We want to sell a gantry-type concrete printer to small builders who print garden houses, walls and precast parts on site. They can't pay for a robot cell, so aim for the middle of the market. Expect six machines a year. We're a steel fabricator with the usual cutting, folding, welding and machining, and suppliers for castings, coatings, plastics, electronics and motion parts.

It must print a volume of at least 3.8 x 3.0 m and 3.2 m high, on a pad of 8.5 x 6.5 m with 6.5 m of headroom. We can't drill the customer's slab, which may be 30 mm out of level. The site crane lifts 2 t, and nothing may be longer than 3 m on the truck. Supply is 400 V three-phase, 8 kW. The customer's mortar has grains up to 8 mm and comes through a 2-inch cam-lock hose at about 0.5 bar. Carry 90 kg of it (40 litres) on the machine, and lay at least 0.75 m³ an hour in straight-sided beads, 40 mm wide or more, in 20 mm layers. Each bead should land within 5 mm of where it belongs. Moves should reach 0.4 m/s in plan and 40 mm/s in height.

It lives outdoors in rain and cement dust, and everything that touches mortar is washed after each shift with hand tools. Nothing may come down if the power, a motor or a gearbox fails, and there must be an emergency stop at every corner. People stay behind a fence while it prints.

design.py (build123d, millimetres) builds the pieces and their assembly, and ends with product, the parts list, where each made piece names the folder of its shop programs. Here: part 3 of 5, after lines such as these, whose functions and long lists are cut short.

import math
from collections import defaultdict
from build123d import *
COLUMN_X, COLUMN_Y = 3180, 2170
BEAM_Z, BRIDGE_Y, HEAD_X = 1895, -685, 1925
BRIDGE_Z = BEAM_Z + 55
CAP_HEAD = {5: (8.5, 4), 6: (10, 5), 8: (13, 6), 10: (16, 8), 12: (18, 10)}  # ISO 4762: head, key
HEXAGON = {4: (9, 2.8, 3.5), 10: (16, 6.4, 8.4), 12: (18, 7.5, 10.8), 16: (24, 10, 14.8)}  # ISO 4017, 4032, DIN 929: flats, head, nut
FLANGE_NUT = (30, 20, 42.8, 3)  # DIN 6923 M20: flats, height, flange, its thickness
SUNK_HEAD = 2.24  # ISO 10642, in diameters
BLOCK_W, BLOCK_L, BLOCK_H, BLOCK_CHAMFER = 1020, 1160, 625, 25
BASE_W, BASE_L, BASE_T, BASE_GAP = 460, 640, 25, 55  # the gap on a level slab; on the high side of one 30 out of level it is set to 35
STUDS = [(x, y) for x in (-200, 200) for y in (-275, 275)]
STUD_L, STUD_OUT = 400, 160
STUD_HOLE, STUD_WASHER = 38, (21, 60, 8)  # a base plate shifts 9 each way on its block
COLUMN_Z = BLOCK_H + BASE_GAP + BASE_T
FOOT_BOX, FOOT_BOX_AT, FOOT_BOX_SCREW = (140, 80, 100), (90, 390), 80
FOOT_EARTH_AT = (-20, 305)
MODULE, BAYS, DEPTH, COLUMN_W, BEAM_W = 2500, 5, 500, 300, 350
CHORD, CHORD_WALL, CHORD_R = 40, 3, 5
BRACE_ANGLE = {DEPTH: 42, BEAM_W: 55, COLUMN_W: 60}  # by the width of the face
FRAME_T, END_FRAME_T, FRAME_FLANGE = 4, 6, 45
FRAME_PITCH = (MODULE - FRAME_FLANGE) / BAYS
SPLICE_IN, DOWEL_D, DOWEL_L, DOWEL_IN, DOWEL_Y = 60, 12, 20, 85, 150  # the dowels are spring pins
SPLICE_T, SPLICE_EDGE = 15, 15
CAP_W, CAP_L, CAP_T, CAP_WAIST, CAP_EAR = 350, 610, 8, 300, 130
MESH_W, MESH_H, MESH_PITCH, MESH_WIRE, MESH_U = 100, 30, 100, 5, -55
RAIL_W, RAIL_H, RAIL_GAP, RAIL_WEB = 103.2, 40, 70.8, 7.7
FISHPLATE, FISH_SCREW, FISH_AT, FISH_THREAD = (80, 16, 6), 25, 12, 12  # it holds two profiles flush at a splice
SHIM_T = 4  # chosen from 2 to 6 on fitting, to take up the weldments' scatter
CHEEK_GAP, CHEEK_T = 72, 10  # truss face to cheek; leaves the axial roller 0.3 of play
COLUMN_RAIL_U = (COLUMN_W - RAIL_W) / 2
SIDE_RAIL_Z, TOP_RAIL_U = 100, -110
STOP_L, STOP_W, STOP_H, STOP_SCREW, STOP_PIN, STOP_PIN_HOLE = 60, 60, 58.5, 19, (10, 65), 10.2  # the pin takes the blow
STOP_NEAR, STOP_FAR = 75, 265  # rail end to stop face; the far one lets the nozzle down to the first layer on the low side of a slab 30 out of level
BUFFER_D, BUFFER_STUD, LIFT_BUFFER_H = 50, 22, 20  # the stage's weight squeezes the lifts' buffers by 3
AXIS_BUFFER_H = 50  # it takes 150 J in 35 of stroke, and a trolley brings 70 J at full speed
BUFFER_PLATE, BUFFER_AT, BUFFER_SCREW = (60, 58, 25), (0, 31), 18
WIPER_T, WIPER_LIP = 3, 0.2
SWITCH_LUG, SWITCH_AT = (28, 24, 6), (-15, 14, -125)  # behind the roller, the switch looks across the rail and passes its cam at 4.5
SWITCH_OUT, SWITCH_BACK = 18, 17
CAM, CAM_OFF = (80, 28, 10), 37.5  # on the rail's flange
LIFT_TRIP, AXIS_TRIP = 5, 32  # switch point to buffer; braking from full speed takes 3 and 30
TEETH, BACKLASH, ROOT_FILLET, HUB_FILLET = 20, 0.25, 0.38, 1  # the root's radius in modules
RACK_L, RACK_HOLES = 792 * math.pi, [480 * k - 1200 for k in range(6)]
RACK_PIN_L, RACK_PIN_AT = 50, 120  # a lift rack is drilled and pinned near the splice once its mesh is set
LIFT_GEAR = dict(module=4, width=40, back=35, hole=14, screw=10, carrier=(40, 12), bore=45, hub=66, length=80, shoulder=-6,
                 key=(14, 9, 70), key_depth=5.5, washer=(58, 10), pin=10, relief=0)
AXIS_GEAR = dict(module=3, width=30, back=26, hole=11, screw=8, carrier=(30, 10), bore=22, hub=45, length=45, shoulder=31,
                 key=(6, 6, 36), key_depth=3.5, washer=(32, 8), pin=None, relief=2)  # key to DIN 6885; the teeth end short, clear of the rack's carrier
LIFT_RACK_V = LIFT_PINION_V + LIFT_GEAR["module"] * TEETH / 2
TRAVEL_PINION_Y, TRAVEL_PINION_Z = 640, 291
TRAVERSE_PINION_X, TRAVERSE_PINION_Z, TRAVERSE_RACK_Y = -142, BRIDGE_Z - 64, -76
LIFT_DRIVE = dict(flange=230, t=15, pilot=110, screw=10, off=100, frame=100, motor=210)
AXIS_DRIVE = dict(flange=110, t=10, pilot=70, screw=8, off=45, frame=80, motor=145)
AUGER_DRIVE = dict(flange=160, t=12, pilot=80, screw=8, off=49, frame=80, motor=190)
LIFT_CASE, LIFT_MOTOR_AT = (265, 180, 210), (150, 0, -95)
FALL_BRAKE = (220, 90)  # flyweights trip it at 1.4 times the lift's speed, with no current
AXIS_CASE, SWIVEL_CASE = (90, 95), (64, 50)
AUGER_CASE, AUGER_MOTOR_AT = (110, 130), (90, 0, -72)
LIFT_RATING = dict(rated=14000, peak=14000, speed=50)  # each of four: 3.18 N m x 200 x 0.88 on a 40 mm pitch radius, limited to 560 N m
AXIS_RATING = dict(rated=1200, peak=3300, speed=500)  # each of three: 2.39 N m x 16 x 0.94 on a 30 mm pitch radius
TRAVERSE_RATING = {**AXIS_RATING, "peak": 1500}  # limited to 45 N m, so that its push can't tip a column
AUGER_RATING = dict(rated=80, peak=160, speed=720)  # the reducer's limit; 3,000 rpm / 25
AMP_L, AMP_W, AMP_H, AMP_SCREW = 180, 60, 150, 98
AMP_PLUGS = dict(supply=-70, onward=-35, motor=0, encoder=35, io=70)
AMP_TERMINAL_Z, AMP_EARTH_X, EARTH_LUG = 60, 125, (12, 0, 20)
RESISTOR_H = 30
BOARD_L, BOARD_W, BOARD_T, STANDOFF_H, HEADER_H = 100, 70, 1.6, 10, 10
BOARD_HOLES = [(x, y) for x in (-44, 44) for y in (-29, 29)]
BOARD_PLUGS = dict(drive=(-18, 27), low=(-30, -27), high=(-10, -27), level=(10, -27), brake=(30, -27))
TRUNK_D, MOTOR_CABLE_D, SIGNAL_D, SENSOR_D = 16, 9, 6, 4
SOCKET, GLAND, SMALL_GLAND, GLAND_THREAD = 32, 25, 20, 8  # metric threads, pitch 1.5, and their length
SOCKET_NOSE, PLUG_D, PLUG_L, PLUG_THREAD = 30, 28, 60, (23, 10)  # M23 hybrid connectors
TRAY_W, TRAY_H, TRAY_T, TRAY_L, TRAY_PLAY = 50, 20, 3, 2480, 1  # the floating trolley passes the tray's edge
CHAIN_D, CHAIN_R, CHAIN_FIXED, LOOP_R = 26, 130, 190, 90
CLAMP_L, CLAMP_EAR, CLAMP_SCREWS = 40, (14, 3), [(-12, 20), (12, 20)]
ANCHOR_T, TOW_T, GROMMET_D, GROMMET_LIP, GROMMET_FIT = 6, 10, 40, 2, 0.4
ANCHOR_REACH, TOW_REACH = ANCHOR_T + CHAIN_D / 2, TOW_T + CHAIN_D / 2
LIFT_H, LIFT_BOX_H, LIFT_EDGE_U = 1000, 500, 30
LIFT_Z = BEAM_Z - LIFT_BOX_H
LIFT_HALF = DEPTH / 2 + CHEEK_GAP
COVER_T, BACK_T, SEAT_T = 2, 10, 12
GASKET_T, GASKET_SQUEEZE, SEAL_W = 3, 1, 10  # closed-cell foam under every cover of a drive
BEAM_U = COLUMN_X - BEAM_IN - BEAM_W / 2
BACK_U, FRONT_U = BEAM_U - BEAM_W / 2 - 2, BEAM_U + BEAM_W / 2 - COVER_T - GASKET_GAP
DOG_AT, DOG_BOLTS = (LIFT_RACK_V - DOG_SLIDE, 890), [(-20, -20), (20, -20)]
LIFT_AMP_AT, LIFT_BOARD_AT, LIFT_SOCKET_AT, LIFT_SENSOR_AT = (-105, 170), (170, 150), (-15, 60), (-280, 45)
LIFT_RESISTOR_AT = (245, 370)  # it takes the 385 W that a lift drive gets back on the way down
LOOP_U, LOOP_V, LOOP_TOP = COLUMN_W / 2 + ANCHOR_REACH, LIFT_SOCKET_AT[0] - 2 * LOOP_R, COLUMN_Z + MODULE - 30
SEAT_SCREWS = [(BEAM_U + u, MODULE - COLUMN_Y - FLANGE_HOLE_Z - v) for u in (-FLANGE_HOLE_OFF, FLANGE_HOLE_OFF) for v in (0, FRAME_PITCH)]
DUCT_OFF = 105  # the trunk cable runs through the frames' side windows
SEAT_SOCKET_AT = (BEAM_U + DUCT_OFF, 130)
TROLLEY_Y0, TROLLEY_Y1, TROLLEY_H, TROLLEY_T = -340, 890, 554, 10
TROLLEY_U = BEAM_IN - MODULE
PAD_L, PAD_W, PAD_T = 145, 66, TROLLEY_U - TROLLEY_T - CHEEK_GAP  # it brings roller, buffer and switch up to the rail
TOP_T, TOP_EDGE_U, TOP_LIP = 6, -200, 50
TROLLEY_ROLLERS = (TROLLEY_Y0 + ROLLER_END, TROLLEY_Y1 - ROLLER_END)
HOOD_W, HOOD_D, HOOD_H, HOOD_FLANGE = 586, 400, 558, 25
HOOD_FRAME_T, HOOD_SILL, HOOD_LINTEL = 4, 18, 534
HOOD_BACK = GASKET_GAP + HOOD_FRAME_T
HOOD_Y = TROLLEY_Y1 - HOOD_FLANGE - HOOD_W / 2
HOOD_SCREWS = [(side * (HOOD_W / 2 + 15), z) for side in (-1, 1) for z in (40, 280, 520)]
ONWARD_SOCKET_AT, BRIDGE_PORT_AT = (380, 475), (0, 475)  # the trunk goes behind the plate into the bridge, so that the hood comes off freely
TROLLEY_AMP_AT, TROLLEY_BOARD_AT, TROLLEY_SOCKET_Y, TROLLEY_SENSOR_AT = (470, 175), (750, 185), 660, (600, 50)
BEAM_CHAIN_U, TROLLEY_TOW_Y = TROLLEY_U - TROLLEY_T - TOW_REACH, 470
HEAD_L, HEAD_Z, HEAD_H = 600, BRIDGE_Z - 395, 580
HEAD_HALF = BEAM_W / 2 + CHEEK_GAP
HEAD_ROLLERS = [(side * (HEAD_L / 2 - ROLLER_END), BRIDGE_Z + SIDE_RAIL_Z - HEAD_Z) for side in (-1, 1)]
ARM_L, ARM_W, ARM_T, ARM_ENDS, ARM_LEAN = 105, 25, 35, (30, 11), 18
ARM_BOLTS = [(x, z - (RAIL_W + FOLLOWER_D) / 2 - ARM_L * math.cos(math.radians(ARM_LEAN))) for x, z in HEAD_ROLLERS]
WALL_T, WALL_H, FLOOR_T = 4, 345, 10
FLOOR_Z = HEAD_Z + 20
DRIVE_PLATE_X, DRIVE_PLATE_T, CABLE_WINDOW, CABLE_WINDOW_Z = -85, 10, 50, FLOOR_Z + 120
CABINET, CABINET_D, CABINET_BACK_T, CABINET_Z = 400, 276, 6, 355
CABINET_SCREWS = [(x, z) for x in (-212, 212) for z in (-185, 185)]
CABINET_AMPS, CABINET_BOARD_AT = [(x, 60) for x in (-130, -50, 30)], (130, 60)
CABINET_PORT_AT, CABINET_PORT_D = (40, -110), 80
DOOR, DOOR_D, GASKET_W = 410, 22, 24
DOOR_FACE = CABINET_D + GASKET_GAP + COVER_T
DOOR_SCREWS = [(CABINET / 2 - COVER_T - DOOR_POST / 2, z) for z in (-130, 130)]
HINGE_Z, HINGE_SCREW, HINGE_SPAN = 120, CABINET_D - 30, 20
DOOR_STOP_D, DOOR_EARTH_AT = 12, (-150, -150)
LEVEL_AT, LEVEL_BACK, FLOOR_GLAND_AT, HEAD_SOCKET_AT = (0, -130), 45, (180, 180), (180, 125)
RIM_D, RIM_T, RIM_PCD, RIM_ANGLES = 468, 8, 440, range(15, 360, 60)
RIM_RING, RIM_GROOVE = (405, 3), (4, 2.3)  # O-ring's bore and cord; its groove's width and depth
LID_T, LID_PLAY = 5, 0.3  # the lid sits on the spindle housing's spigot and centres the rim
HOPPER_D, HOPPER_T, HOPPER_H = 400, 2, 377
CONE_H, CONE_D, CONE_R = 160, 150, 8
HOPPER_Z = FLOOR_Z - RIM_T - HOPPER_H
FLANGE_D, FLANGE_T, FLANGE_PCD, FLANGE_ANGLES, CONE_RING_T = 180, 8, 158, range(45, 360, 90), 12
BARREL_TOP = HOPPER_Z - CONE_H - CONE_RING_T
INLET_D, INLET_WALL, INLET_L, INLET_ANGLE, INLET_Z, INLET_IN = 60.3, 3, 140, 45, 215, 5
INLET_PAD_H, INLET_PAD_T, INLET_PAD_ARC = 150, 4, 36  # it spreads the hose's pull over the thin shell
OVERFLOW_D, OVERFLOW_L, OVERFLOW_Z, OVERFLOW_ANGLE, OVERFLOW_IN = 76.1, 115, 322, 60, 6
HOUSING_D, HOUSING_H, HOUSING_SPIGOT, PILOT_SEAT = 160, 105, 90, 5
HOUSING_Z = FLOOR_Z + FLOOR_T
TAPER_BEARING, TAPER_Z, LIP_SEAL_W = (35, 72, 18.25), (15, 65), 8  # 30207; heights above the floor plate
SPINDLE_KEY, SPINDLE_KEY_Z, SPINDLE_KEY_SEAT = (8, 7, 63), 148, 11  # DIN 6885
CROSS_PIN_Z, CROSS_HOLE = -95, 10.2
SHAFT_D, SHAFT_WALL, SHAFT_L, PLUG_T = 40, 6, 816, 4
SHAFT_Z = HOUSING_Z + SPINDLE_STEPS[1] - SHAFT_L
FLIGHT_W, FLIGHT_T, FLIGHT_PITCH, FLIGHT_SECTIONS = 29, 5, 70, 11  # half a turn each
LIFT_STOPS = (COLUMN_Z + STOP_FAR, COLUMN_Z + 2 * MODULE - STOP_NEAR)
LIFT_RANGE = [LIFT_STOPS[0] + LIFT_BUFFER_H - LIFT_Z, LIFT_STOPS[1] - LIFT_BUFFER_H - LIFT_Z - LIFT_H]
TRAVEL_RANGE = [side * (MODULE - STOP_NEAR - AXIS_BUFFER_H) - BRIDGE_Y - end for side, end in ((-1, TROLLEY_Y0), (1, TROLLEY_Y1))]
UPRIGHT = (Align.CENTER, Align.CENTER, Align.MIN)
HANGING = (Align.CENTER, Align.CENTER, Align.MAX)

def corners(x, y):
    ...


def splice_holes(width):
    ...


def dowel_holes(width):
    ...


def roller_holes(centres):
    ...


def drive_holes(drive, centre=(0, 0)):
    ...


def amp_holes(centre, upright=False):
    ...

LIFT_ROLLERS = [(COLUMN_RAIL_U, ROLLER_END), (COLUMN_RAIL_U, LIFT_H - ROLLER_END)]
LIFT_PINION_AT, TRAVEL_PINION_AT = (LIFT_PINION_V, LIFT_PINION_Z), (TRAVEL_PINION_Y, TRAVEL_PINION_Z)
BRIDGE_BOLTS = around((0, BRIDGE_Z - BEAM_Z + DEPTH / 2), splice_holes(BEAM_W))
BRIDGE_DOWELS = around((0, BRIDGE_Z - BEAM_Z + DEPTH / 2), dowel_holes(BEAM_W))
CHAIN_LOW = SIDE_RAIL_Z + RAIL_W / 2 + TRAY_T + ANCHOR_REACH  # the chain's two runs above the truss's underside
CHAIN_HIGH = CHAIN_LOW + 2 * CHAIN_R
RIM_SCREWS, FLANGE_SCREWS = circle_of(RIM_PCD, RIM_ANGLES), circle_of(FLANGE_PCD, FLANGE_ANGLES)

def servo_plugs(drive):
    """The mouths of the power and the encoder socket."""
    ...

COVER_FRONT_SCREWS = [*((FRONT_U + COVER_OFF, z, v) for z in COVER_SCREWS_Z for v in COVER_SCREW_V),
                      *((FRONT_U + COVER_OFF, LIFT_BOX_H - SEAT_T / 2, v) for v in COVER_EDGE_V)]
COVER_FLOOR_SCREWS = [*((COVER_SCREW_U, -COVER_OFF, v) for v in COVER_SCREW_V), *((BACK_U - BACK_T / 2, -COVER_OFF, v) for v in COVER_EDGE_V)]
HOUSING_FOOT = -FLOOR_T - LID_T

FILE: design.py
# ---- Standard fasteners
def make_cap_screw(d, length):
    head, key = CAP_HEAD[d]
    with BuildPart() as screw:
        Cylinder(head / 2, d, align=UPRIGHT)
        Cylinder(d / 2, length, align=HANGING)
        with BuildSketch(Plane.XY.offset(d)):
            RegularPolygon(key / 2, 6, major_radius=False)
        extrude(amount=-0.55 * d, mode=Mode.SUBTRACT)
    return screw.part


def make_button_screw(d, length, head, height):
    with BuildPart() as screw:
        with BuildSketch(Plane.XZ):
            Polygon((0, -length), (d / 2, -length), (d / 2, 0), (head / 2, 0), (head / 2, 0.3 * height), (0.4 * d, height), (0, height), align=None)
        revolve(axis=Axis.Z)
        with BuildSketch(Plane.XY.offset(height)):
            RegularPolygon(0.3 * d, 6, major_radius=False)
        extrude(amount=-0.6 * height, mode=Mode.SUBTRACT)
    return screw.part


def make_sunk_screw(d, length):
    with BuildPart() as screw:
        Cone(d / 2, SUNK_HEAD * d / 2, (SUNK_HEAD - 1) * d / 2, align=HANGING)
        Cylinder(d / 2, length, align=HANGING)
        with BuildSketch():
            RegularPolygon(0.3 * d, 6, major_radius=False)
        extrude(amount=-0.4 * d, mode=Mode.SUBTRACT)
    return screw.part


def make_set_screw(d, length):
    with BuildPart() as screw:
        Cylinder(d / 2, length, align=HANGING)
        with BuildSketch():
            RegularPolygon(d / 4, 6, major_radius=False)
        extrude(amount=-3, mode=Mode.SUBTRACT)
    return screw.part


def make_bolt(d, length):
    with BuildPart() as bolt:
        with BuildSketch():
            RegularPolygon(HEXAGON[d][0] / 2, 6, major_radius=False)
        extrude(amount=HEXAGON[d][1])
        Cylinder(d / 2, length, align=HANGING)
    return bolt.part


def make_nut(d, collar=0):
    with BuildPart() as nut:
        with BuildSketch():
            RegularPolygon(HEXAGON[d][0] / 2, 6, major_radius=False)
        extrude(amount=HEXAGON[d][2])
        Cylinder(HEXAGON[d][0] / 2 - 0.5, HEXAGON[d][2] + collar, align=UPRIGHT)
        Hole(d / 2)
    return nut.part


def make_flange_nut(d):
    flats, height, flange, t = FLANGE_NUT
    with BuildPart() as nut:
        with BuildSketch():
            RegularPolygon(flats / 2, 6, major_radius=False)
        extrude(amount=height)
        Cylinder(flange / 2, t, align=UPRIGHT)
        Hole(d / 2)
    return nut.part


def make_spring_pin(d, length):  # ISO 8752: free, it is 0.5 larger and slit; drawn shut as it sits
    with BuildPart() as pin:
        Cylinder(d / 2 + 0.04, length, align=UPRIGHT)
        chamfer(pin.edges().filter_by(GeomType.CIRCLE), 0.8)
        Hole(0.3 * d)
    return pin.part


def make_stud(d, length):
    with BuildPart() as pin:
        Cylinder(d / 2, length, align=HANGING)
        chamfer(pin.edges().filter_by(GeomType.CIRCLE), 1)
    return pin.part


# ---- Layout: where each copy lies, what it moves with, what holds it and when it goes in
X, Y, Z = Vector(1, 0, 0), Vector(0, 1, 0), Vector(0, 0, 1)
EARTH_WIRE = "#8cb82c rubber"
PLACES, BODIES = defaultdict(list), defaultdict(list, frame=[])
JOINS, JOINTS, COUPLES, STOPS, DRIVES, CABLES, GROUPS = [], [], [], [], [], [], []


def listed(vector):
    return [round(value, 4) for value in Vector(vector)]


class Station:
    """Local axes. Those on the right are mirrored: a piece is then turned over, on its own plane of symmetry."""

    def __init__(self, origin, x=X, y=Y, z=Z):
        self.origin, self.x, self.y, self.z = Vector(origin), x, y, z

    def __call__(self, x=0, y=0, z=0):
        return self.origin + self.x * x + self.y * y + self.z * z

    def moved(self, x=0, y=0, z=0):
        return Station(self(x, y, z), self.x, self.y, self.z)

    def flat(self, x=0, y=0, z=0):
        """The place of a piece that is symmetric in z."""
        return aimed(self(x, y, z), self.x.cross(self.y), self.x)

    def upright(self, x=0, y=0, z=0):
        """The place of a piece that is symmetric in y."""
        return aimed(self(x, y, z), self.z, self.x)

    def across(self, x=0, y=0, z=0):
        """The place of a piece that is symmetric in x."""
        return aimed(self(x, y, z), self.z, self.y.cross(self.z))


def aimed(point, z, x=None):
    return Location(Plane(point, x_dir=x or (X if abs(z.X) < 0.5 else Y), z_dir=z))


def copy_of(piece, place, body):
    PLACES[piece].append(place)
    BODIES[body].append(f"{piece}-{len(PLACES[piece])}")
    return BODIES[body][-1]


class Group:
    """A sub-assembly and its steps."""

    def __init__(self, name, body):
        self.name, self.body, self.steps = name, body, []

    def step(self, copies, way, travel=80):
        """way: where the copies come from, or a list of straight moves from their place outward."""
        approach = {"path": [listed(move) for move in way]} if isinstance(way, list) else {"from": listed(way), "travel": travel}
        self.steps.append({"put": copies, **(approach if self.steps else {})})
        return copies

    def put(self, piece, place, way=Z, travel=80, body=None, **joins):
        copy = copy_of(piece, place, body or self.body)
        JOINS.extend([copy, other, kind] for kind, others in joins.items() for other in others)
        return self.step([copy], way, travel)[0]

    def screws(self, piece, points, way, travel=60, body=None, then=()):
        copies = [copy_of(piece, aimed(point, way), body or self.body) for point in points]
        return self.step(copies, [way * travel, *then] if then else way, travel)

    def take(self, other, way=Z, travel=200):
        GROUPS.append({"group": other.name, "steps": other.steps})
        self.step(["@" + other.name], way, travel)


def hinge(name, on, at, axis):
    JOINTS.append({"name": name, "type": "hinge", "on": on, "moves": name, "at": listed(at), "axis": listed(axis)})


def slide(name, on, moves, at, axis, limits):
    JOINTS.append({"name": name, "type": "slide", "on": on, "moves": moves, "at": listed(at), "axis": listed(axis), "range": limits})


def powers(joint, motor, rating, brake):
    for drive in DRIVES:
        if drive["joint"] == joint:
            return drive.update(rated=drive["rated"] + rating["rated"], peak=drive["peak"] + rating["peak"])
    DRIVES.append({"joint": joint, "by": motor, **rating, "brake": brake})


def cable(d, *runs, bend=None, finish="#c4c4c2 rubber"):
    """A cable along straight runs with round corners. Each run is a body and its corners; a corner may be (point, radius)."""
    marks = [(body, *(p if isinstance(p, tuple) else (p, bend or 3.2 * d))) for body, *points in runs for p in points]
    ways = [(b[1] - a[1]).normalized() for a, b in zip(marks, marks[1:])]
    through = [(marks[0][0], marks[0][1], ways[0])]
    for (body, point, radius), before, after in zip(marks[1:], ways, ways[1:]):
        setback = radius * math.tan(math.radians(before.get_angle(after)) / 2)
        for spot, way in ((point - before * setback, before), (point + after * setback, after)):
            if (spot - through[-1][1]).length > 0.5:
                through.append((body, spot, way))
    through.append((marks[-1][0], marks[-1][1], ways[-1]))
    CABLES.append({"d": d, "finish": finish, "through": [[body, listed(point), listed(way)] for body, point, way in through]})


def lattice(name, body, width, at, flanged):
    """A module along at.z: frames, chords, braces, and a flange in each frame that flanged lists. MAG welded, then galvanised."""
    group, kind = Group(name, body), "Column" if width == COLUMN_W else "Beam"
    x, y = (width - CHORD) / 2, (DEPTH - CHORD) / 2
    chords = {(-1, -1): group.put("Chord", at.upright(-x, -y))}
    group.frames = []
    for k in range(BAYS + 1):
        turned = k > BAYS / 2
        place = aimed(at(0, 0, k * FRAME_PITCH + turned * FRAME_FLANGE), -at.z if turned else at.z, at.x)
        group.frames.append(copy_of(f"{kind} end frame" if k in (0, BAYS) else f"{kind} frame", place, body))
    group.step(group.frames, at.y)
    flanges, inset = [], END_FRAME_T + SPLICE_T / 2
    for k in flanged:
        flanges.append(group.put(f"{kind} splice flange", at.flat(z=MODULE - inset if k else inset), -at.z if k else at.z, weld=[group.frames[k]]))
    for i, j in ((1, -1), (1, 1), (-1, 1)):
        chords[i, j] = copy_of("Chord", at.upright(i * x, j * y), body)
        group.step([chords[i, j]], at.y * j)
    JOINS.extend([frame, chord, "weld"] for frame in group.frames + flanges for chord in chords.values())
    for side in (-1, 1):
        for piece, face, out, reach, rise, ends in (("Long brace", DEPTH, at.x, x, at.y, [(side, -1), (side, 1)]),
                                                    (f"{kind} brace", width, at.y, y, at.x, [(-1, side), (1, side)])):
            angle, braces = math.radians(BRACE_ANGLE[face]), []
            for bay in range(BAYS):
                gap = rise * side * (-1) ** bay
                middle = at(0, 0, (bay + 0.5) * FRAME_PITCH + FRAME_FLANGE / 2) + out * side * reach
                braces.append(copy_of(piece, aimed(middle, gap.cross(at.z), gap * math.cos(angle) + at.z * math.sin(angle)), body))
            JOINS.extend([brace, chords[end], "weld"] for brace in group.step(braces, out * side) for end in ends)
    group.chords = chords
    return group


def weld_rail(module, middle, out, run, chords=()):
    """A guide profile that opens toward out; its near stop holes lie toward run."""
    return module.put("Guide rail", aimed(middle, out, run), out, weld=[*module.frames, *chords])


def weld_cam(module, rail, stop_face, out, run, flank, trip):
    """The limit switch meets it when the carriage's end is so far from the stop."""
    at = Station(stop_face + out * RAIL_H + flank * (CAM_OFF + CAM[2] / 2), run, out)
    module.put("Switch cam", at.flat(SWITCH_AT[2] - trip), out, weld=[rail])


def weld_anchor(group, at, host, tows=False):
    """at: on the host's face under the cable, x along it, y toward the clamp's ear."""
    group.put("Tow anchor" if tows else "Cable anchor", at.flat(z=(TOW_T if tows else ANCHOR_T) / 2), at.z, weld=[host])
    return at.moved(z=TOW_T if tows else ANCHOR_T)


def fit_clamp(group, piece, at):
    group.put(piece, at.across(), at.z)
    group.screws("Screw M5x8", [at(x, y, CLAMP_EAR[1]) for x, y in CLAMP_SCREWS], at.z)


def plug_in(site, body, socket, travel=20, then=(), angled=True):
    """Screws a trunk's plug onto its bulkhead socket. Returns where the cable leaves the plug."""
    root, way = (socket(z=TOW_REACH), socket.x) if angled else (socket(), socket.z)
    mouth = root + way * (SOCKET_NOSE - PLUG_THREAD[1])
    site.screws("Trunk plug", [mouth], way, travel, body, then)
    return mouth + way * PLUG_L


def weld_earth(group, at, host):
    """Returns the mouth of the stud's lug."""
    group.put("Earth stud", at.upright(), at.z, weld=[host])
    return at(*EARTH_LUG)


def earth_amplifier(group, at, host):
    lug = weld_earth(group, at.moved(AMP_EARTH_X), host)
    cable(SENSOR_D, [group.body, at(AMP_L / 2, 0, AMP_TERMINAL_Z), at(AMP_EARTH_X + EARTH_LUG[0], 0, AMP_TERMINAL_Z), lug], finish=EARTH_WIRE)


def fit_rack(module, kind, gear, at, drop=0):
    """at: the splice on the pitch line, x along the module, y the way the teeth point, z out of the carrier. drop: the carrier's reach behind the rack."""
    width, t = gear["carrier"]
    carrier = Station(at(0, width / 2 - gear["back"] - drop, -t / 2), at.x, -at.y if drop else at.y)
    bar = module.put(f"{kind} rack carrier", carrier.flat(), at.y if drop else at.z, weld=module.frames)
    rack = module.put(f"{kind} rack", at.across(RACK_L / 2), at.z)
    heads = [at(RACK_L / 2 + x, gear["hole"] - gear["back"], gear["width"] - gear["screw"] - 1) for x in RACK_HOLES]
    module.screws(f"Screw M{gear['screw']}x{gear['width']}", heads, at.z)
    return rack, bar


def splice(group, first, second, width, at, out):
    """Dowels and bolts a second module to the first; at is the joint, z toward the second. The bolts come in by the face toward out."""
    dowels = group.screws("Dowel", [at(x, y, -DOWEL_L / 2) for x, y in dowel_holes(width)], at.z)
    group.take(second, at.z)
    JOINS.extend([dowel, frame, "press"] for dowel in dowels for frame in (first.frames[-1], second.frames[0]))
    group.screws("Bolt M16x60", [at(x, y, END_FRAME_T + SPLICE_T) for x, y in splice_holes(width)], at.z, 220, then=[out * DEPTH])
    group.screws("Nut M16", [at(x, y, -END_FRAME_T - SPLICE_T) for x, y in splice_holes(width)], -at.z, 220, then=[out * DEPTH])


def fit_fishplate(group, joint, out, run, flank):
    """joint: the splice, on the middle of the profiles' backs."""
    at = Station(joint + out * FISH_AT + flank * (RAIL_W / 2), run, out, flank)
    group.put("Rail fishplate", at.upright(), out)
    group.screws("Screw M8x16", [at(x, 0, FISHPLATE[2]) for x in (-FISH_SCREW, FISH_SCREW)], flank, 20, then=[out * 80])


def fit_stop(group, face, out, run):
    """A stop block in a guide profile; face is its striking face, on the profile's back."""
    at = Station(face + run * (STOP_L / 2) + out * RAIL_WEB, run, out.cross(run), out)
    stop = group.put("Stop block", at.upright(), out)
    group.put("Stop pin", at.upright(z=STOP_H - STOP_PIN[1] - 1), out, press=[stop])
    group.screws("Sunk screw M8x65", [at(x, 0, STOP_H) for x in (-STOP_SCREW, STOP_SCREW)], out, 80)
    return stop


def fit_rollers(group, piece, at, centres, t, run, bolt, shimmed=True):
    """Combined bearings on the face z = 0 of a plate t thick; they stand toward at.z. Those whose axial roller guides are shimmed."""
    for layer, z in [("Roller shim", 0), (piece, SHIM_T)] if shimmed else [(piece, 0)]:
        group.step([copy_of(layer, aimed(at(*centre, z), at.z, run), group.body) for centre in centres], at.z)
    group.screws(bolt, [at(x, y, -t) for x, y in roller_holes(centres)], -at.z)


def fit_counter_arms(group, face):
    for x, z in ARM_BOLTS:
        lean = face.x * math.copysign(math.sin(math.radians(ARM_LEAN)), x) + face.y * math.cos(math.radians(ARM_LEAN))
        at = Station(face(x, z), lean, face.z.cross(lean), face.z)
        group.put("Counter arm", at.upright(z=ARM_T / 2), at.z)
        group.screws("Bolt M12x30", [at(z=-CHEEK_T)], -at.z)
        group.put("Cam follower", at.upright(ARM_L, 0, ARM_T), at.z)


def weld_switch_lug(group, at, host):
    """at, here and below: a carriage's end in line with the rail, y toward the rail, z out of the carriage."""
    group.put("Switch lug", aimed(at(*SWITCH_AT) + at.x * (SWITCH_LUG[2] / 2), at.x, at.y), at.y, weld=[host])


def fit_buffers(group, piece, ends, t=CHEEK_T, screw="Orange screw M10x25"):
    middle, buffers = -WIPER_T - BUFFER_PLATE[2] / 2, []
    for at in ends:
        group.put("Buffer plate", at.flat(z=middle), at.z)
        group.screws(screw, [at(x, -t, middle) for x in (-BUFFER_SCREW, BUFFER_SCREW)], -at.y)
        group.put("Rail wiper", at.flat(z=-WIPER_T / 2), at.z)
        buffers.append(group.put(piece, at.upright(*BUFFER_AT), at.z))
    return buffers


def fit_switches(group, ends):
    """Returns where each switch's lead leaves it."""
    for at in ends:
        group.put("Limit switch", aimed(at(*SWITCH_AT), -at.x, at.z), at.x, 40)
    return [at(*SWITCH_AT) + at.x * SWITCH_BACK for at in ends]


def fit_by_feet(group, piece, at):
    group.put(piece, at.upright(), at.z, 300)
    group.screws("Screw M5x8", [at(x, y, 3) for x, y in amp_holes((0, 0))], at.z)


def fit_amplifier(group, at):
    """Returns a function that gives the point so far in front of a plug."""
    fit_by_feet(group, "Servo drive", at)
    return lambda plug, out=0: at(AMP_PLUGS[plug], 0, AMP_H + out)


def fit_board(group, centre, out):
    at = Station(centre, Z.cross(out), Z, out)
    group.screws("Standoff", [at(x, y) for x, y in BOARD_HOLES], out)
    group.put("Interface board", at.upright(z=STANDOFF_H), out)
    group.screws("Screw M3x6", [at(x, y, STANDOFF_H + BOARD_T) for x, y in BOARD_HOLES], out)
    return lambda plug, z=STANDOFF_H + BOARD_T + HEADER_H: at(*BOARD_PLUGS[plug], z)


def gearmotor(kind, name, on, output_body, at, motor, ratio, key_way=None):
    """The copies of one bought servo gearmotor, with its rotor's hinge and gearing. at: the flange; motor: the motor's face."""
    rotor_body = f"{name} rotor"
    case, stator = copy_of(f"{kind} reducer", at.upright(), on), copy_of(f"{kind} servo", motor.upright(), on)
    output = copy_of(f"{kind} output", aimed(at(), at.z, key_way or at.x), output_body)
    rotor = copy_of(f"{kind} rotor", motor.upright(), rotor_body)
    hinge(rotor_body, on, motor(), motor.z)
    COUPLES.append({"follows": rotor_body, "drive": output_body, "ratio": ratio, "between": [rotor, output], "unit": True})
    return [stator, rotor, case, output]

def fit_pinion_drive(group, kind, name, on, joint, at, rack, mesh):
    """A gearmotor with its keyed pinion, pushed through its pilot bore into the rack. mesh: the rack's station."""
    lifts = kind == "Lift"
    gear, drive, wheel = LIFT_GEAR if lifts else AXIS_GEAR, LIFT_DRIVE if lifts else AXIS_DRIVE, f"{name} pinion"
    turn = -math.remainder((at() - mesh()).dot(mesh.x), math.pi * gear["module"]) / (gear["module"] * TEETH / 2)
    tooth = mesh.x * math.sin(turn) - mesh.y * math.cos(turn)
    shaft = Station(at(z=gear["shoulder"]), tooth, at.z.cross(tooth), at.z)
    motor = Station(at(*LIFT_MOTOR_AT), -at.z, at.y, -at.x) if lifts else at.moved(z=-AXIS_CASE[1])
    unit = Group(f"{name} drive", wheel)
    hinge(wheel, on, shaft(), at.z)
    pinion = copy_of(f"{kind} pinion", shaft.upright(), wheel)
    rolling = math.copysign(360 / (math.pi * gear["module"] * TEETH), at.z.cross(mesh.y).dot(X + Y + Z))
    COUPLES.append({"follows": wheel, "drive": joint, "ratio": rolling, "between": [pinion, rack]})  # it runs on to the next module's rack
    parts = gearmotor(kind, name, on, wheel, at, motor, 200 if lifts else 16, tooth)
    unit.step(parts + ([copy_of("Fall brake", at.upright(z=-LIFT_CASE[2]), on)] if lifts else []), Z)
    unit.put(f"{kind} key", shaft.upright(gear["bore"] / 2 - gear["key_depth"], 0, gear["length"] / 2), [tooth * (gear["key_depth"] + 1), at.z * gear["length"]])
    unit.step([pinion], at.z)
    unit.put(f"{kind} end washer", shaft.upright(z=gear["length"] + gear["washer"][1] / 2), at.z)
    unit.screws(f"Sunk screw M{gear['screw']}x25", [shaft(z=gear["length"] + gear["washer"][1])], at.z)
    group.take(unit, -at.z, 450)
    group.screws("Screw M10x25" if lifts else "Screw M8x20", [at(x, y, -drive["t"]) for x, y in drive_holes(drive)], -at.z, 400, on)
    powers(joint, parts[:2], {"lift": LIFT_RATING, "traverse": TRAVERSE_RATING}.get(joint, AXIS_RATING), brake=True)
    return [motor(*plug) for plug in servo_plugs(drive)]


def column(site, name, at):
    """Block, base plate and the lower module; the upper one is made ready. at: the column's centre on the floor, x inward."""
    plain = Station(at())
    site.put("Block", plain.upright())
    site.screws("Anchor stud", [plain(x, y, BLOCK_H + STUD_OUT) for x, y in STUDS], Z, STUD_L)
    under = [plain(x, y, COLUMN_Z - BASE_T - STUD_WASHER[2]) for x, y in STUDS]
    site.step([copy_of("Flange nut", aimed(point, -Z), "frame") for point in under], Z, STUD_OUT)
    site.screws("Stud washer", under, Z, STUD_OUT)
    base = Group(f"{name} base", "frame")
    plate = base.put("Base plate", plain.flat(z=COLUMN_Z - BASE_T / 2))
    lug = weld_earth(base, plain.moved(*FOOT_EARTH_AT, COLUMN_Z), plate)
    dowels = base.screws("Dowel", [plain(x, y, COLUMN_Z - DOWEL_L / 2) for x, y in dowel_holes(COLUMN_W)], Z)
    site.take(base, Z, STUD_OUT)
    site.screws("Stud washer", [plain(x, y, COLUMN_Z) for x, y in STUDS], Z, STUD_OUT)
    site.screws("Flange nut", [plain(x, y, COLUMN_Z + STUD_WASHER[2]) for x, y in STUDS], Z, STUD_OUT)
    modules, racks, meshes = [], [], []
    for k, run in enumerate((-Z, Z)):
        module = lattice(f"{name} column {k + 1}", "frame", COLUMN_W, plain.moved(z=COLUMN_Z + k * MODULE), [0] if k else [0, BAYS])
        middle = COLUMN_Z + (k + 0.5) * MODULE
        rails = [weld_rail(module, at(COLUMN_RAIL_U, side * DEPTH / 2, middle), Y * side, Z, [module.chords[round(at.x.X), side]]) for side in (-1, 1)]
        weld_cam(module, rails[0], at(COLUMN_RAIL_U, -DEPTH / 2, LIFT_STOPS[k]), -Y, run, -at.x, LIFT_BUFFER_H + LIFT_TRIP)
        module.put("Mesh tray", aimed(at(MESH_U, DEPTH / 2, middle), Y, Z), Y, weld=module.frames)
        if k == 0:
            anchor = weld_anchor(module, Station(at(COLUMN_W / 2, LOOP_V, LOOP_TOP), Z, Y, at.x), module.frames[-1])
        meshes.append(Station(at(COLUMN_W / 2 + LIFT_GEAR["carrier"][1], LIFT_RACK_V, COLUMN_Z + MODULE), run, -Y, at.x))
        racks.append(fit_rack(module, "Lift", LIFT_GEAR, meshes[k]))
        modules.append(module)
    fit_clamp(modules[0], "Cable clamp", anchor)
    site.take(modules[0])
    JOINS.extend([dowel, host, "press"] for dowel in dowels for host in (plate, modules[0].frames[0]))
    site.screws("Bolt M16x45", [plain(x, y, COLUMN_Z + END_FRAME_T + SPLICE_T) for x, y in splice_holes(COLUMN_W)], Z, 220, then=[at.x * -DEPTH])
    box = plain.moved(*FOOT_BOX_AT, BLOCK_H)
    button = aimed(box(FOOT_BOX[0] / 4, FOOT_BOX[1] / 2, FOOT_BOX[2] / 2), Y)
    site.step([copy_of("Connector box", box.upright(), "frame"), copy_of("Stop button", button, "frame")], Z)
    site.screws("Screw M6x20", [box(x, 0, 4) for x in (-FOOT_BOX_SCREW, FOOT_BOX_SCREW)], Z)
    earth = box(-FOOT_BOX[0] / 2, 0, 0.8 * FOOT_BOX[2])
    cable(SENSOR_D, ["frame", earth, Vector(lug.X, earth.Y, earth.Z), lug + Z * 25, lug], finish=EARTH_WIRE)
    return modules, racks, meshes, box(z=FOOT_BOX[2] + 20)


def lift(site, name, foot, end):
    """A column with its carriage. end: -1 at the front, 1 at the rear. Returns the socket of the cable to the trolley."""
    modules, racks, meshes, outlet = column(site, name, foot)
    at, inward = foot.moved(z=LIFT_Z), foot.x
    wall = Station(at(BACK_U), Y, Z, inward)
    carriage = Group(f"{name} carriage", "stage")
    back = carriage.put("Lift back", wall.flat(z=-BACK_T / 2))
    seat_at = Station(at(z=LIFT_BOX_H), inward, Y * end)
    seat = carriage.put("Lift seat", seat_at.flat(z=-SEAT_T / 2), inward, weld=[back])
    faces = [Station(at(y=side * LIFT_HALF), inward, Z, Y * -side) for side in (-1, 1)]
    hands = ["Lift cheek", "Mirrored lift cheek"][::round(inward.X)]
    cheeks = [carriage.put(piece, face.flat(z=-CHEEK_T / 2), -face.z, weld=[back, seat]) for piece, face in zip(hands, faces)]
    ends = [[Station(face(COLUMN_RAIL_U, z), inward, face.z, way) for z, way in ((0, -Z), (LIFT_H, Z))] for face in faces]
    for tip in ends[0]:
        weld_switch_lug(carriage, tip, cheeks[0])
    drive, resistor = Station(wall(*LIFT_AMP_AT), -Y, Z, inward), Station(wall(*LIFT_RESISTOR_AT), Z, Y, inward)
    earth_amplifier(carriage, drive, back)
    leads = fit_switches(carriage, ends[0])
    for face in faces:
        fit_rollers(carriage, "Combined bearing", face, LIFT_ROLLERS, CHEEK_T, Z, "Bolt M10x30")
    lower, upper = zip(*(fit_buffers(carriage, "Buffer", pair) for pair in ends))
    dog = Station(wall(*DOG_AT, -BACK_T), Z, Y, -inward)
    carriage.put("Parking dog", dog.across(), -inward)
    carriage.screws("Bolt M12x30", [dog(x, y, -BACK_T) for x, y in DOG_BOLTS], inward)
    inlet, riser = Station(wall(*LIFT_SOCKET_AT, -BACK_T), -Z, Y, -inward), Station(seat_at(*SEAT_SOCKET_AT))
    carriage.put("Angled socket", inlet.upright(), inlet.z)
    carriage.put("Straight socket" if end < 0 else "Blanking plug", riser.upright())
    carriage.put("Gland M20", wall.upright(*LIFT_SENSOR_AT), inward)
    amp = fit_amplifier(carriage, drive)
    fit_by_feet(carriage, "Braking resistor", resistor)
    board = fit_board(carriage, wall(*LIFT_BOARD_AT), inward)

    def fit_stops(k, run, buffers):
        for side, buffer in zip((-1, 1), buffers):
            stop = fit_stop(site, foot(COLUMN_RAIL_U, side * DEPTH / 2, LIFT_STOPS[k]), Y * side, run)
            STOPS.append({"joint": "lift", "at": LIFT_RANGE[k], "between": [buffer, stop]})

    fit_stops(0, -Z, lower)
    site.take(carriage, Z, MODULE - LIFT_Z + COLUMN_Z + 100)  # over the lower module alone, for headroom; the crane holds it until its braked pinion is in
    flange = Station(wall(*LIFT_PINION_AT), -Y, Z, -inward)
    power, encoder = fit_pinion_drive(site, "Lift", f"{name} lift", "stage", "lift", flange, racks[0][0], meshes[0])
    joint = COLUMN_Z + MODULE
    splice(site, *modules, COLUMN_W, Station(foot(z=joint)), -inward)
    for side, flank in corners(1, 1):
        fit_fishplate(site, foot(COLUMN_RAIL_U, side * DEPTH / 2, joint), Y * side, Z, X * flank)
    for rack_and_bar, mesh in zip(racks, meshes):
        pin = mesh.upright(RACK_PIN_AT, LIFT_GEAR["hole"] - LIFT_GEAR["back"], LIFT_GEAR["width"] - RACK_PIN_L - 1)
        site.put("Rack pin", pin, inward, press=rack_and_bar)
    top = foot.moved(z=COLUMN_Z + 2 * MODULE)
    fit_stops(1, Z, upper)
    site.put("Column cap", top.flat(z=CAP_T / 2))
    site.screws("Bolt M16x35", [top(x, y, CAP_T) for x, y in splice_holes(COLUMN_W)], Z)
    site.screws("Nut M16", [top(x, y, -END_FRAME_T) for x, y in splice_holes(COLUMN_W)], -Z, 220, then=[inward * -DEPTH])

    def level(point, out):
        return point + inward * (out - (point - wall()).dot(inward))

    # The trunk climbs the mesh tray, crosses the column above the splice and hangs in a loop that is long enough for the whole lift.
    tray, over, tail = DEPTH / 2 + MESH_WIRE + TRUNK_D / 2, COLUMN_Z + MODULE + 310, plug_in(site, "stage", inlet, 200, [inward * DEPTH])
    sag = tail.Z + LIFT_RANGE[0] / 2 - 30 - LOOP_R
    cable(TRUNK_D, ["frame", outlet, outlet + Z * 60, foot(MESH_U, tray, COLUMN_Z + 330), foot(MESH_U, tray, over), foot(MESH_U, 120, over),
                    foot(40, LOOP_V + 60, over - 40), foot(LOOP_U, LOOP_V, over - 40), foot(LOOP_U, LOOP_V, LOOP_TOP),
                    (foot(LOOP_U, LOOP_V, sag), LOOP_R), (Vector(tail.X, tail.Y, sag), LOOP_R)], ["stage", tail])
    cable(TRUNK_D, ["stage", inlet(z=-GLAND_THREAD), wall(*LIFT_SOCKET_AT, AMP_H + 55), amp("supply", 55), amp("supply")])
    cable(MOTOR_CABLE_D, ["stage", amp("motor"), amp("motor", 45), level(power, AMP_H + 45), power], finish="orange rubber")
    cable(SIGNAL_D, ["stage", amp("encoder"), amp("encoder", 35), level(encoder, AMP_H + 35), encoder], finish="green rubber")
    cable(SIGNAL_D, ["stage", amp("io"), amp("io", 80), amp("io", 80) + Z * 45, board("drive", AMP_H + 80) + Z * 40, board("drive", AMP_H + 80), board("drive")])
    terminal, under = drive(-AMP_L / 2, 0, AMP_TERMINAL_Z), resistor(-AMP_L / 2 - 60, 0, RESISTOR_H / 2)
    cable(SIGNAL_D, ["stage", terminal, terminal + Y * 55, Vector(under.X, terminal.Y + 55, under.Z), under, under + Z * 60], finish="orange rubber")
    brake = flange(-40, 0, -LIFT_CASE[2] - FALL_BRAKE[1])
    cable(SENSOR_D, ["stage", board("brake"), board("brake", 325), level(brake, 325), brake])
    for lead, plug, shift in zip(leads, ("low", "high"), (-2.5, 2.5)):
        port = wall(*LIFT_SENSOR_AT) + Y * shift
        cable(SENSOR_D, ["stage", lead, level(lead, -30), level(port, -30), level(port, 50 - shift), board(plug, 50 - shift), board(plug)])
    if end < 0:
        cable(TRUNK_D, ["stage", amp("onward"), level(amp("onward"), SEAT_SOCKET_AT[0] - BACK_U), riser(z=-220), riser(z=-GLAND_THREAD)])
    return riser


def close_lift(site, name, foot):
    at, cover = Station(foot(z=LIFT_Z), foot.x, Z, Y), Group(f"{name} cover", "stage")
    sheet = cover.put("Lift cover", at.flat())
    cover.put("Cover seal", at.flat(), -foot.x, glue=[sheet])
    site.take(cover, foot.x, 400)
    site.screws("Screw M4x12", [at(*head) for head in COVER_FRONT_SCREWS], foot.x, body="stage")
    site.screws("Screw M4x12", [at(*head) for head in COVER_FLOOR_SCREWS], -Z, body="stage")


def weld_tray(module, rail, face, chain_u, anchored):
    """The chain's tray lies on a side rail. face: the truss's lower edge at the splice, x out of the truss, y along the module."""
    under = SIDE_RAIL_Z + RAIL_W / 2
    at = Station(face(chain_u + (CHAIN_D - TRAY_W) / 2 + TRAY_PLAY + TRAY_T, MODULE / 2, under), -face.x, Z)
    tray = module.put("Chain tray", at.flat(), face.x, weld=[rail])
    if anchored:
        return weld_anchor(module, Station(face(chain_u, CHAIN_FIXED, under + TRAY_T), face.y, -face.x), tray)


def chain_run(face, chain_u, fixed, moving, start, tow, limits, finish):
    """The trunk from the truss's inside through its chain, which is fixed toward face.y and towed at tow (measured along face.y)."""
    duct, bay = DUCT_OFF - BEAM_W / 2, (FRAME_PITCH + FRAME_FLANGE) / 2
    length = max(abs(tow + limit - CHAIN_FIXED) for limit in limits) + 60
    turn = (CHAIN_FIXED + tow - length) / 2 - CHAIN_R
    loop = [(face(chain_u, turn, CHAIN_LOW), CHAIN_R), (face(chain_u, turn, CHAIN_HIGH), CHAIN_R), face(chain_u, tow, CHAIN_HIGH)]
    anchor, over = face(chain_u, CHAIN_FIXED, CHAIN_LOW), CHAIN_LOW + 2 * TRAY_H
    side = math.copysign(1, (start[-1] - face()).dot(face.y))
    cable(TRUNK_D, [fixed, *start, face(duct, bay + side * 200, DEPTH / 2), face(duct, bay + side * 80, over), (face(duct, bay, over), 55),
                    (face(chain_u, bay, CHAIN_LOW), 55), anchor], [moving, *loop, *finish])
    link = face.y * (CLAMP_L / 2)
    cable(CHAIN_D, [fixed, anchor - link], [moving, *loop[:2], loop[2] - link], finish="#b4b4b2 plastic")


def side_beam(site, name, face):
    """face: the middle of the beam's lower inner edge, x inward."""
    beam, modules, racks, meshes = Group(f"{name} beam", "stage"), [], [], []
    axis = Station(face(-BEAM_W / 2, 0, DEPTH / 2), -X, Z, Y)
    for k, end in enumerate((-1, 1)):
        module = lattice(f"{name} beam {k + 1}", "stage", BEAM_W, axis.moved(z=(k - 1) * MODULE), [0 if k else BAYS])
        half = Station(face(), face.x, Y * end)
        rail = weld_rail(module, half(0, MODULE / 2, SIDE_RAIL_Z), face.x, half.y)
        weld_rail(module, half(TOP_RAIL_U, MODULE / 2, DEPTH), Z, half.y)
        weld_cam(module, rail, half(0, MODULE - STOP_NEAR, SIDE_RAIL_Z), face.x, half.y, Z, AXIS_BUFFER_H + AXIS_TRIP)
        anchor = weld_tray(module, rail, half, BEAM_CHAIN_U, end > 0)
        meshes.append(Station(face(AXIS_GEAR["carrier"][1], 0, TRAVEL_PINION_Z + AXIS_GEAR["module"] * TEETH / 2), half.y, -Z, face.x))
        racks.append(fit_rack(module, "Axis", AXIS_GEAR, meshes[k])[0])
        if anchor:
            fit_clamp(module, "Chain bracket", anchor)
        modules.append(module)
    beam.take(modules[0])
    splice(beam, *modules, BEAM_W, axis, -face.x)
    fit_fishplate(beam, face(0, 0, SIDE_RAIL_Z), face.x, Y, -Z)
    fit_fishplate(beam, face(TOP_RAIL_U, 0, DEPTH), Z, Y, face.x)
    site.take(beam, [Z * (SOCKET_NOSE + 10), face.x * 500])
    for end in (-1, 1):
        for piece, t, holes in (("Screw M12x20", END_FRAME_T, SEAT_SCREWS[::2]), ("Screw M12x16", FRAME_T, SEAT_SCREWS[1::2])):
            heads = [face(u - BEAM_U - BEAM_W / 2, end * (COLUMN_Y + v), t) for u, v in holes]
            site.screws(piece, heads, Z, DEPTH / 2, "stage", [Y * -end * 60, face.x * DEPTH])
    return racks[0], meshes[0]


def trolley(bridge, name, face, end_frame):
    """face: the side beam's lower inner edge at the bridge's centre, x inward."""
    group, inward, left = Group(f"{name} trolley", "bridge"), face.x, name == "left"
    wall = Station(face(TROLLEY_U), Y, Z, inward)
    plate = group.put("Trolley plate" if left else "Mirrored trolley plate", wall.flat(z=-TROLLEY_T / 2))
    group.put("Trolley top", Station(face(0, (TROLLEY_Y0 + TROLLEY_Y1) / 2, TROLLEY_H), inward, Z).flat(), weld=[plate])
    pads = Station(face(CHEEK_GAP), Y, Z, -inward)
    ends = [Station(pads(y, SIDE_RAIL_Z), -Z, -inward, way) for y, way in ((TROLLEY_Y0, -Y), (TROLLEY_Y1, Y))]
    for at in ends:
        weld_switch_lug(group, at, group.put("Trolley pad", aimed(at(y=-PAD_T / 2), at.y, -at.z), at.y, weld=[plate]))
    tow = weld_anchor(group, Station(wall(TROLLEY_TOW_Y, CHAIN_HIGH, -TROLLEY_T), Y, -Z, -inward), plate, tows=True)
    drive = Station(wall(*TROLLEY_AMP_AT), -Z, Y, inward)
    earth_amplifier(group, drive, plate)
    leads = fit_switches(group, ends)
    fit_rollers(group, "Combined bearing", pads, [(y, SIDE_RAIL_Z) for y in TROLLEY_ROLLERS], TROLLEY_T + PAD_T, Y, "Bolt M10x35", shimmed=left)
    fit_rollers(group, "Guide bearing" if left else "Float bearing", Station(face(z=TROLLEY_H), inward, Y, -Z),
                [(TOP_RAIL_U, y) for y in TROLLEY_ROLLERS], TOP_T, Y, "Bolt M10x20", shimmed=False)
    buffers = fit_buffers(group, "Axis buffer", ends, TROLLEY_T + PAD_T, "Orange screw M10x35")
    fit_clamp(group, "Chain bracket", tow)
    inlet, onward = trolley_sockets(wall)
    group.put("Angled socket", inlet.upright(), inlet.z)
    group.put("Angled socket" if left else "Blanking plug", onward.upright(), onward.z)
    if left:
        group.put("Trunk grommet", aimed(wall(*BRIDGE_PORT_AT, -TROLLEY_T / 2), -inward), -inward, 30, press=[plate])
    group.put("Gland M20", wall.upright(*TROLLEY_SENSOR_AT), inward)
    group.put("Hood gasket", wall.flat(HOOD_Y, 0, GASKET_T / 2), inward, glue=[plate])
    for y, z in HOOD_SCREWS:
        group.put("Door spacer", wall.upright(HOOD_Y + y, z), inward, glue=[plate])
    amp = fit_amplifier(group, drive)
    board = fit_board(group, wall(*TROLLEY_BOARD_AT), inward)
    dowels = group.screws("Dowel", [wall(y, z, -DOWEL_L / 2) for y, z in BRIDGE_DOWELS], inward)
    bridge.take(group, -inward)
    JOINS.extend([dowel, host, "press"] for dowel in dowels for host in (plate, end_frame))
    bridge.screws("Bolt M16x35", [wall(y, z, -TROLLEY_T) for y, z in BRIDGE_BOLTS], -inward)
    bridge.screws("Nut M16", [wall(y, z, END_FRAME_T) for y, z in BRIDGE_BOLTS], inward, 220, then=[Z * DEPTH])
    cable(SIGNAL_D, ["bridge", amp("io"), amp("io", 22), board("drive", AMP_H + 22), board("drive")])
    for lead, plug, shift in zip(leads, ("low", "high"), (-2.5, 2.5)):
        port = wall.moved(TROLLEY_SENSOR_AT[0] + shift, TROLLEY_SENSOR_AT[1])
        cable(SENSOR_D, ["bridge", lead, Vector(lead.X, lead.Y, port().Z), Vector(lead.X, port().Y, port().Z), port(z=50 - shift),
                         board(plug, 50 - shift), board(plug)])
    return wall, plate, buffers, amp


def trolley_sockets(wall):
    """The trunk's way in and its way on, both behind the plate."""
    return [Station(wall(*spot, -TROLLEY_T), -Y, Z, -wall.z) for spot in ((TROLLEY_SOCKET_Y, CHAIN_HIGH), ONWARD_SOCKET_AT)]


def finish_trolley(site, name, face, rack, mesh, riser, wall, buffers, amp):
    """Stops, drive, cables and hood, once the bridge is in its rails."""
    for end, limit, buffer in zip((-1, 1), TRAVEL_RANGE, buffers):
        site.body = "stage"
        stop = fit_stop(site, face(0, end * (MODULE - STOP_NEAR), SIDE_RAIL_Z), face.x, Y * end)
        STOPS.append({"joint": "travel", "at": limit, "between": [buffer, stop]})
    flange = Station(wall(*TRAVEL_PINION_AT), -Z, Y, -wall.z)
    power, encoder = fit_pinion_drive(site, "Axis", f"{name} travel", "bridge", "travel", flange, rack, mesh)
    for d, plug, socket, colour in ((MOTOR_CABLE_D, "motor", power, "orange"), (SIGNAL_D, "encoder", encoder, "green")):
        under = socket + Z * (amp(plug).Z - socket.Z)
        cable(d, ["bridge", amp(plug), amp(plug, 60), amp(plug, 60) + Y * 70, under, socket], finish=f"{colour} rubber")
    inlet = trolley_sockets(wall)[0]
    cable(TRUNK_D, ["bridge", inlet(z=-GLAND_THREAD), wall(TROLLEY_SOCKET_Y, CHAIN_HIGH, AMP_H + 60), amp("supply", 60), amp("supply")])
    feed = [plug_in(site, "stage", riser, 365, [face.x * DEPTH], angled=False), riser(z=DEPTH / 2)]
    chain_run(face, BEAM_CHAIN_U, "stage", "bridge", feed, BRIDGE_Y + TROLLEY_TOW_Y, TRAVEL_RANGE, [plug_in(site, "bridge", inlet)])
    hood, at = Group(f"{name} hood", "bridge"), Station(wall(HOOD_Y), Y, wall.z, Z)
    shell = hood.put("Hood", at.across())
    floor = hood.put("Hood lid", at.flat(0, HOOD_D, -COVER_T / 2), -Z, weld=[shell])
    roof = hood.put("Hood lid", at.flat(0, HOOD_D, HOOD_H + COVER_T / 2), weld=[shell])
    hood.put("Hood frame", wall.flat(HOOD_Y, 0, HOOD_BACK - HOOD_FRAME_T / 2), -wall.z, weld=[shell, floor, roof])
    hood.put("Hose lug", Station(at(0, HOOD_D / 2, HOOD_H + COVER_T), Y, Z).flat(), weld=[roof])
    site.take(hood, [wall.z * 260, Y * 700])
    site.screws("Screw M6x16", [at(x, HOOD_BACK, z) for x, z in HOOD_SCREWS], wall.z, 20, "bridge")


def spindle_unit(at):
    """The auger's bearings, seals and gearmotor. at: the top of the floor plate."""
    group = Group("spindle unit", "head")
    housing = group.put("Spindle housing", at.upright())
    cones = []
    for z, way in zip(TAPER_Z, (-Z, Z)):
        cup, cone = group.step([copy_of("Taper bearing cup", at.upright(z=z), "head"), copy_of("Taper bearing cone", at.upright(z=z), "auger")], way)
        JOINS.append([cup, housing, "press"])
        cones.append(cone)
    spindle = group.put("Spindle", at.upright(), -Z, 250, "auger", press=cones)
    group.put("Lock nut", at.upright(z=TAPER_Z[1] + TAPER_BEARING[2]), Z, 150, "auger")
    for z in (HOUSING_FOOT + 1 + LIP_SEAL_W, HOUSING_FOOT + 1):
        group.put("Lip seal", at.upright(z=z), -Z, 120, press=[housing])
    group.put("Slinger", at.upright(z=HOUSING_FOOT - 8), -Z, 120, "auger", press=[spindle])
    group.put("Spindle key", at.upright(SPINDLE_KEY_SEAT, 0, SPINDLE_KEY_Z), X, 20, "auger")
    flange = Station(at(z=HOUSING_H), X, -Y, -Z)
    motor = Station(flange(*AUGER_MOTOR_AT), -Y, Z, -X)
    hinge("auger", "head", at(), Z)
    cover = copy_of("Auger reducer cover", flange.upright(z=-AUGER_CASE[1]), "head")
    parts = group.step([*gearmotor("Auger", "auger", "head", "auger", flange, motor, 25), cover], Z, 120)
    group.screws("Screw M8x30", [flange(x, y, -AUGER_DRIVE["t"]) for x, y in drive_holes(AUGER_DRIVE)], Z)
    powers("auger", parts[:2], AUGER_RATING, brake=False)
    return group, [motor(*plug) for plug in servo_plugs(AUGER_DRIVE)]


def cabinet(head, at):
    """at: the middle of the cabinet's back, on the front cheek, z toward the door."""
    group = Group("cabinet", "head")
    back = group.put("Cabinet back", at.flat(z=CABINET_BACK_T / 2))
    roof = group.put("Cabinet roof", at.upright(), at.z, weld=[back])
    floor = group.put("Cabinet floor", at.upright(), -Z, weld=[back, roof])
    for x, z in DOOR_SCREWS:
        group.put("Door post", at.upright(x, z, CABINET_D), at.z, weld=[floor])
    for z in (-HINGE_Z, HINGE_Z):
        group.put("Weld nut", aimed(at(COVER_T - CABINET / 2, z, HINGE_SCREW), X), at.z, weld=[roof])
    drives = [Station(at(x, z, CABINET_BACK_T), -Z, X, at.z) for x, z in CABINET_AMPS]
    earth_amplifier(group, drives[0], back)
    strap = weld_earth(group, at.moved(*DOOR_EARTH_AT, CABINET_BACK_T), back)
    amps = [fit_amplifier(group, drive) for drive in drives]
    board = fit_board(group, at(*CABINET_BOARD_AT, CABINET_BACK_T), at.z)
    head.take(group, at.z)
    head.screws("Screw M8x16", [at(x, z, CABINET_BACK_T) for x, z in CABINET_SCREWS], at.z)
    head.put("Port grommet", at.upright(*CABINET_PORT_AT, (CABINET_BACK_T - CHEEK_T) / 2), at.z, 30, press=[back])
    door = Group("door", "head")
    leaf = door.put("Cabinet door", aimed(at(z=DOOR_FACE), -at.z, at.x))
    for z in (-HINGE_Z, HINGE_Z):
        door.put("Door hinge", aimed(at(-CABINET / 2, z, HINGE_SCREW), -X, at.z), -X, weld=[leaf])
    lug = weld_earth(door, Station(at(*DOOR_EARTH_AT, DOOR_FACE - COVER_T), at.x, at.y, -at.z), leaf)
    cable(SENSOR_D, ["head", strap, strap + at.z * 150, strap + at.z * 190 + at.x * 90, lug - at.z * 25, lug], finish=EARTH_WIRE)
    door.put("Door gasket", at.flat(z=DOOR_FACE - COVER_T - GASKET_T / 2), -at.z, glue=[leaf])
    for x, z in DOOR_SCREWS:
        door.put("Door spacer", at.upright(x, z, CABINET_D), -at.z, glue=[leaf])
    head.take(door, at.z)
    head.screws("Screw M4x16", [at(-DOOR / 2 - 3, z, HINGE_SCREW) for z in (-HINGE_Z, HINGE_Z)], -X)
    head.screws("Screw M6x12", [at(x, z, DOOR_FACE) for x, z in DOOR_SCREWS], at.z)
    return amps, board


def head_carriage(at):
    """at: the auger's axis on the floor."""
    head = Group("head carriage", "head")
    floor = head.put("Head floor", at.flat(z=FLOOR_Z + FLOOR_T / 2))
    walls = [head.put("Head wall", Station(at(side * (HEAD_L - WALL_T) / 2, 0, HEAD_Z), Y, Z).flat(), X * side, weld=[floor]) for side in (-1, 1)]
    head.put("Drive plate", Station(at(TRAVERSE_PINION_X, -DRIVE_PLATE_T / 2, TRAVERSE_PINION_Z), X, Z).flat(), weld=[floor, walls[0]])
    faces = [Station(at(0, side * HEAD_HALF, HEAD_Z), X, Z, Y * -side) for side in (-1, 1)]
    cheeks = [head.put(piece, face.flat(z=-CHEEK_T / 2), -face.z, weld=[floor, *walls]) for piece, face in zip(("Front cheek", "Rear cheek"), faces)]
    post = head.put("Chain post", faces[1].flat(0, HEAD_H, -CHEEK_T / 2), weld=cheeks[1:])
    ends = [[Station(face(side * HEAD_L / 2, HEAD_ROLLERS[0][1]), -Z, face.z, X * side) for side in (-1, 1)] for face in faces]
    for tip in ends[0]:
        weld_switch_lug(head, tip, cheeks[0])
    tow = weld_anchor(head, Station(at(0, HEAD_HALF, BRIDGE_Z + CHAIN_HIGH), X, -Z, -Y), post, tows=True)
    leads = fit_switches(head, ends[0])
    for face in faces:
        fit_rollers(head, "Combined bearing", face, HEAD_ROLLERS, CHEEK_T, X, "Bolt M10x30")
        fit_counter_arms(head, face)
    buffers = list(zip(*(fit_buffers(head, "Axis buffer", pair) for pair in ends)))
    fit_clamp(head, "Chain bracket", tow)
    inlet = Station(faces[1](*HEAD_SOCKET_AT, -CHEEK_T), Z, X, Y)
    head.put("Angled socket", inlet.upright(), Y)
    head.put("Gland M25", at.upright(*FLOOR_GLAND_AT, HOUSING_Z))
    head.put("Level sensor", aimed(at(*LEVEL_AT, HOUSING_Z), -Z))
    spindle, auger_plugs = spindle_unit(at.moved(z=HOUSING_Z))
    head.take(spindle, Z, 700)
    head.put("Hopper lid", at.flat(z=FLOOR_Z - LID_T / 2), -Z, 120)
    head.screws("Stainless screw M8x30", [at(x, y, FLOOR_Z - LID_T) for x, y in drive_holes(AUGER_DRIVE)], -Z)
    return head, buffers, leads, auger_plugs, inlet


def extruder(site, at):
    """Auger and hopper, TIG welded, go on from below."""
    auger = Group("auger screw", "auger")
    shaft = auger.put("Auger shaft", at.upright(z=SHAFT_Z))
    auger.put("Auger plug", at.flat(z=SHAFT_Z - PLUG_T / 2), -Z, weld=[shaft])
    sections = []
    for k in range(FLIGHT_SECTIONS):  # welded in a ring gauge; the screw is then straightened on its socket
        side = (-1) ** k
        place = aimed(at(z=SHAFT_Z + FLIGHT_T + k * FLIGHT_PITCH / 2), Z, X * side)
        sections.append(auger.put("Auger flight", place, Y * side, weld=[shaft, *sections[-1:]]))
    for side in (-1, 1):
        auger.put("Scraper", Station(at(z=HOPPER_Z), Y * side, Z).flat(), Y * side, weld=[shaft])
    site.take(auger, -Z, 160)
    site.screws("Bolt M10x65", [at(SHAFT_D / 2, 0, HOUSING_Z + CROSS_PIN_Z)], X, body="auger")
    site.screws("Lock nut M10", [at(-SHAFT_D / 2, 0, HOUSING_Z + CROSS_PIN_Z)], -X, body="auger")
    hopper = Group("hopper", "head")
    shell = hopper.put("Hopper shell", at.upright(z=HOPPER_Z))
    hopper.put("Hopper rim", at.flat(z=HOPPER_Z + HOPPER_H + RIM_T / 2), weld=[shell])
    cone = hopper.put("Hopper cone", at.upright(z=HOPPER_Z - CONE_H), -Z, weld=[shell])
    hopper.put("Cone ring", aimed(at(z=BARREL_TOP + CONE_RING_T / 2), -Z), -Z, weld=[cone])
    spill = X.rotate(Axis.Z, OVERFLOW_ANGLE)
    hopper.put("Overflow pipe", aimed(at(z=HOPPER_Z + OVERFLOW_Z) + spill * (HOPPER_D / 2 - OVERFLOW_IN), spill, Z), spill, weld=[shell])
    pad = hopper.put("Inlet pad", aimed(at(z=HOPPER_Z + INLET_Z + INLET_PAD_T / 2), Z, Y), Y, weld=[shell])
    rise = Y.rotate(Axis.X, INLET_ANGLE)
    mouth = at(0, HOPPER_D / 2, HOPPER_Z + INLET_Z) - rise * INLET_IN
    inlet = hopper.put("Inlet pipe", aimed(mouth, rise, X.cross(rise)), rise, weld=[shell, pad])
    hopper.put("Hose coupling", aimed(mouth + rise * INLET_L, rise), rise, weld=[inlet])  # the hose hangs from the pump's jib
    hopper.put("Rim seal", at.upright(z=FLOOR_Z - RIM_GROOVE[1] / 2), Z, 20)
    site.take(hopper, -Z, 900)
    site.screws("Stainless screw M8x20", [at(x, y, HOPPER_Z + HOPPER_H) for x, y in RIM_SCREWS], -Z, body="head")
    return mouth + rise * (INLET_L + 40)
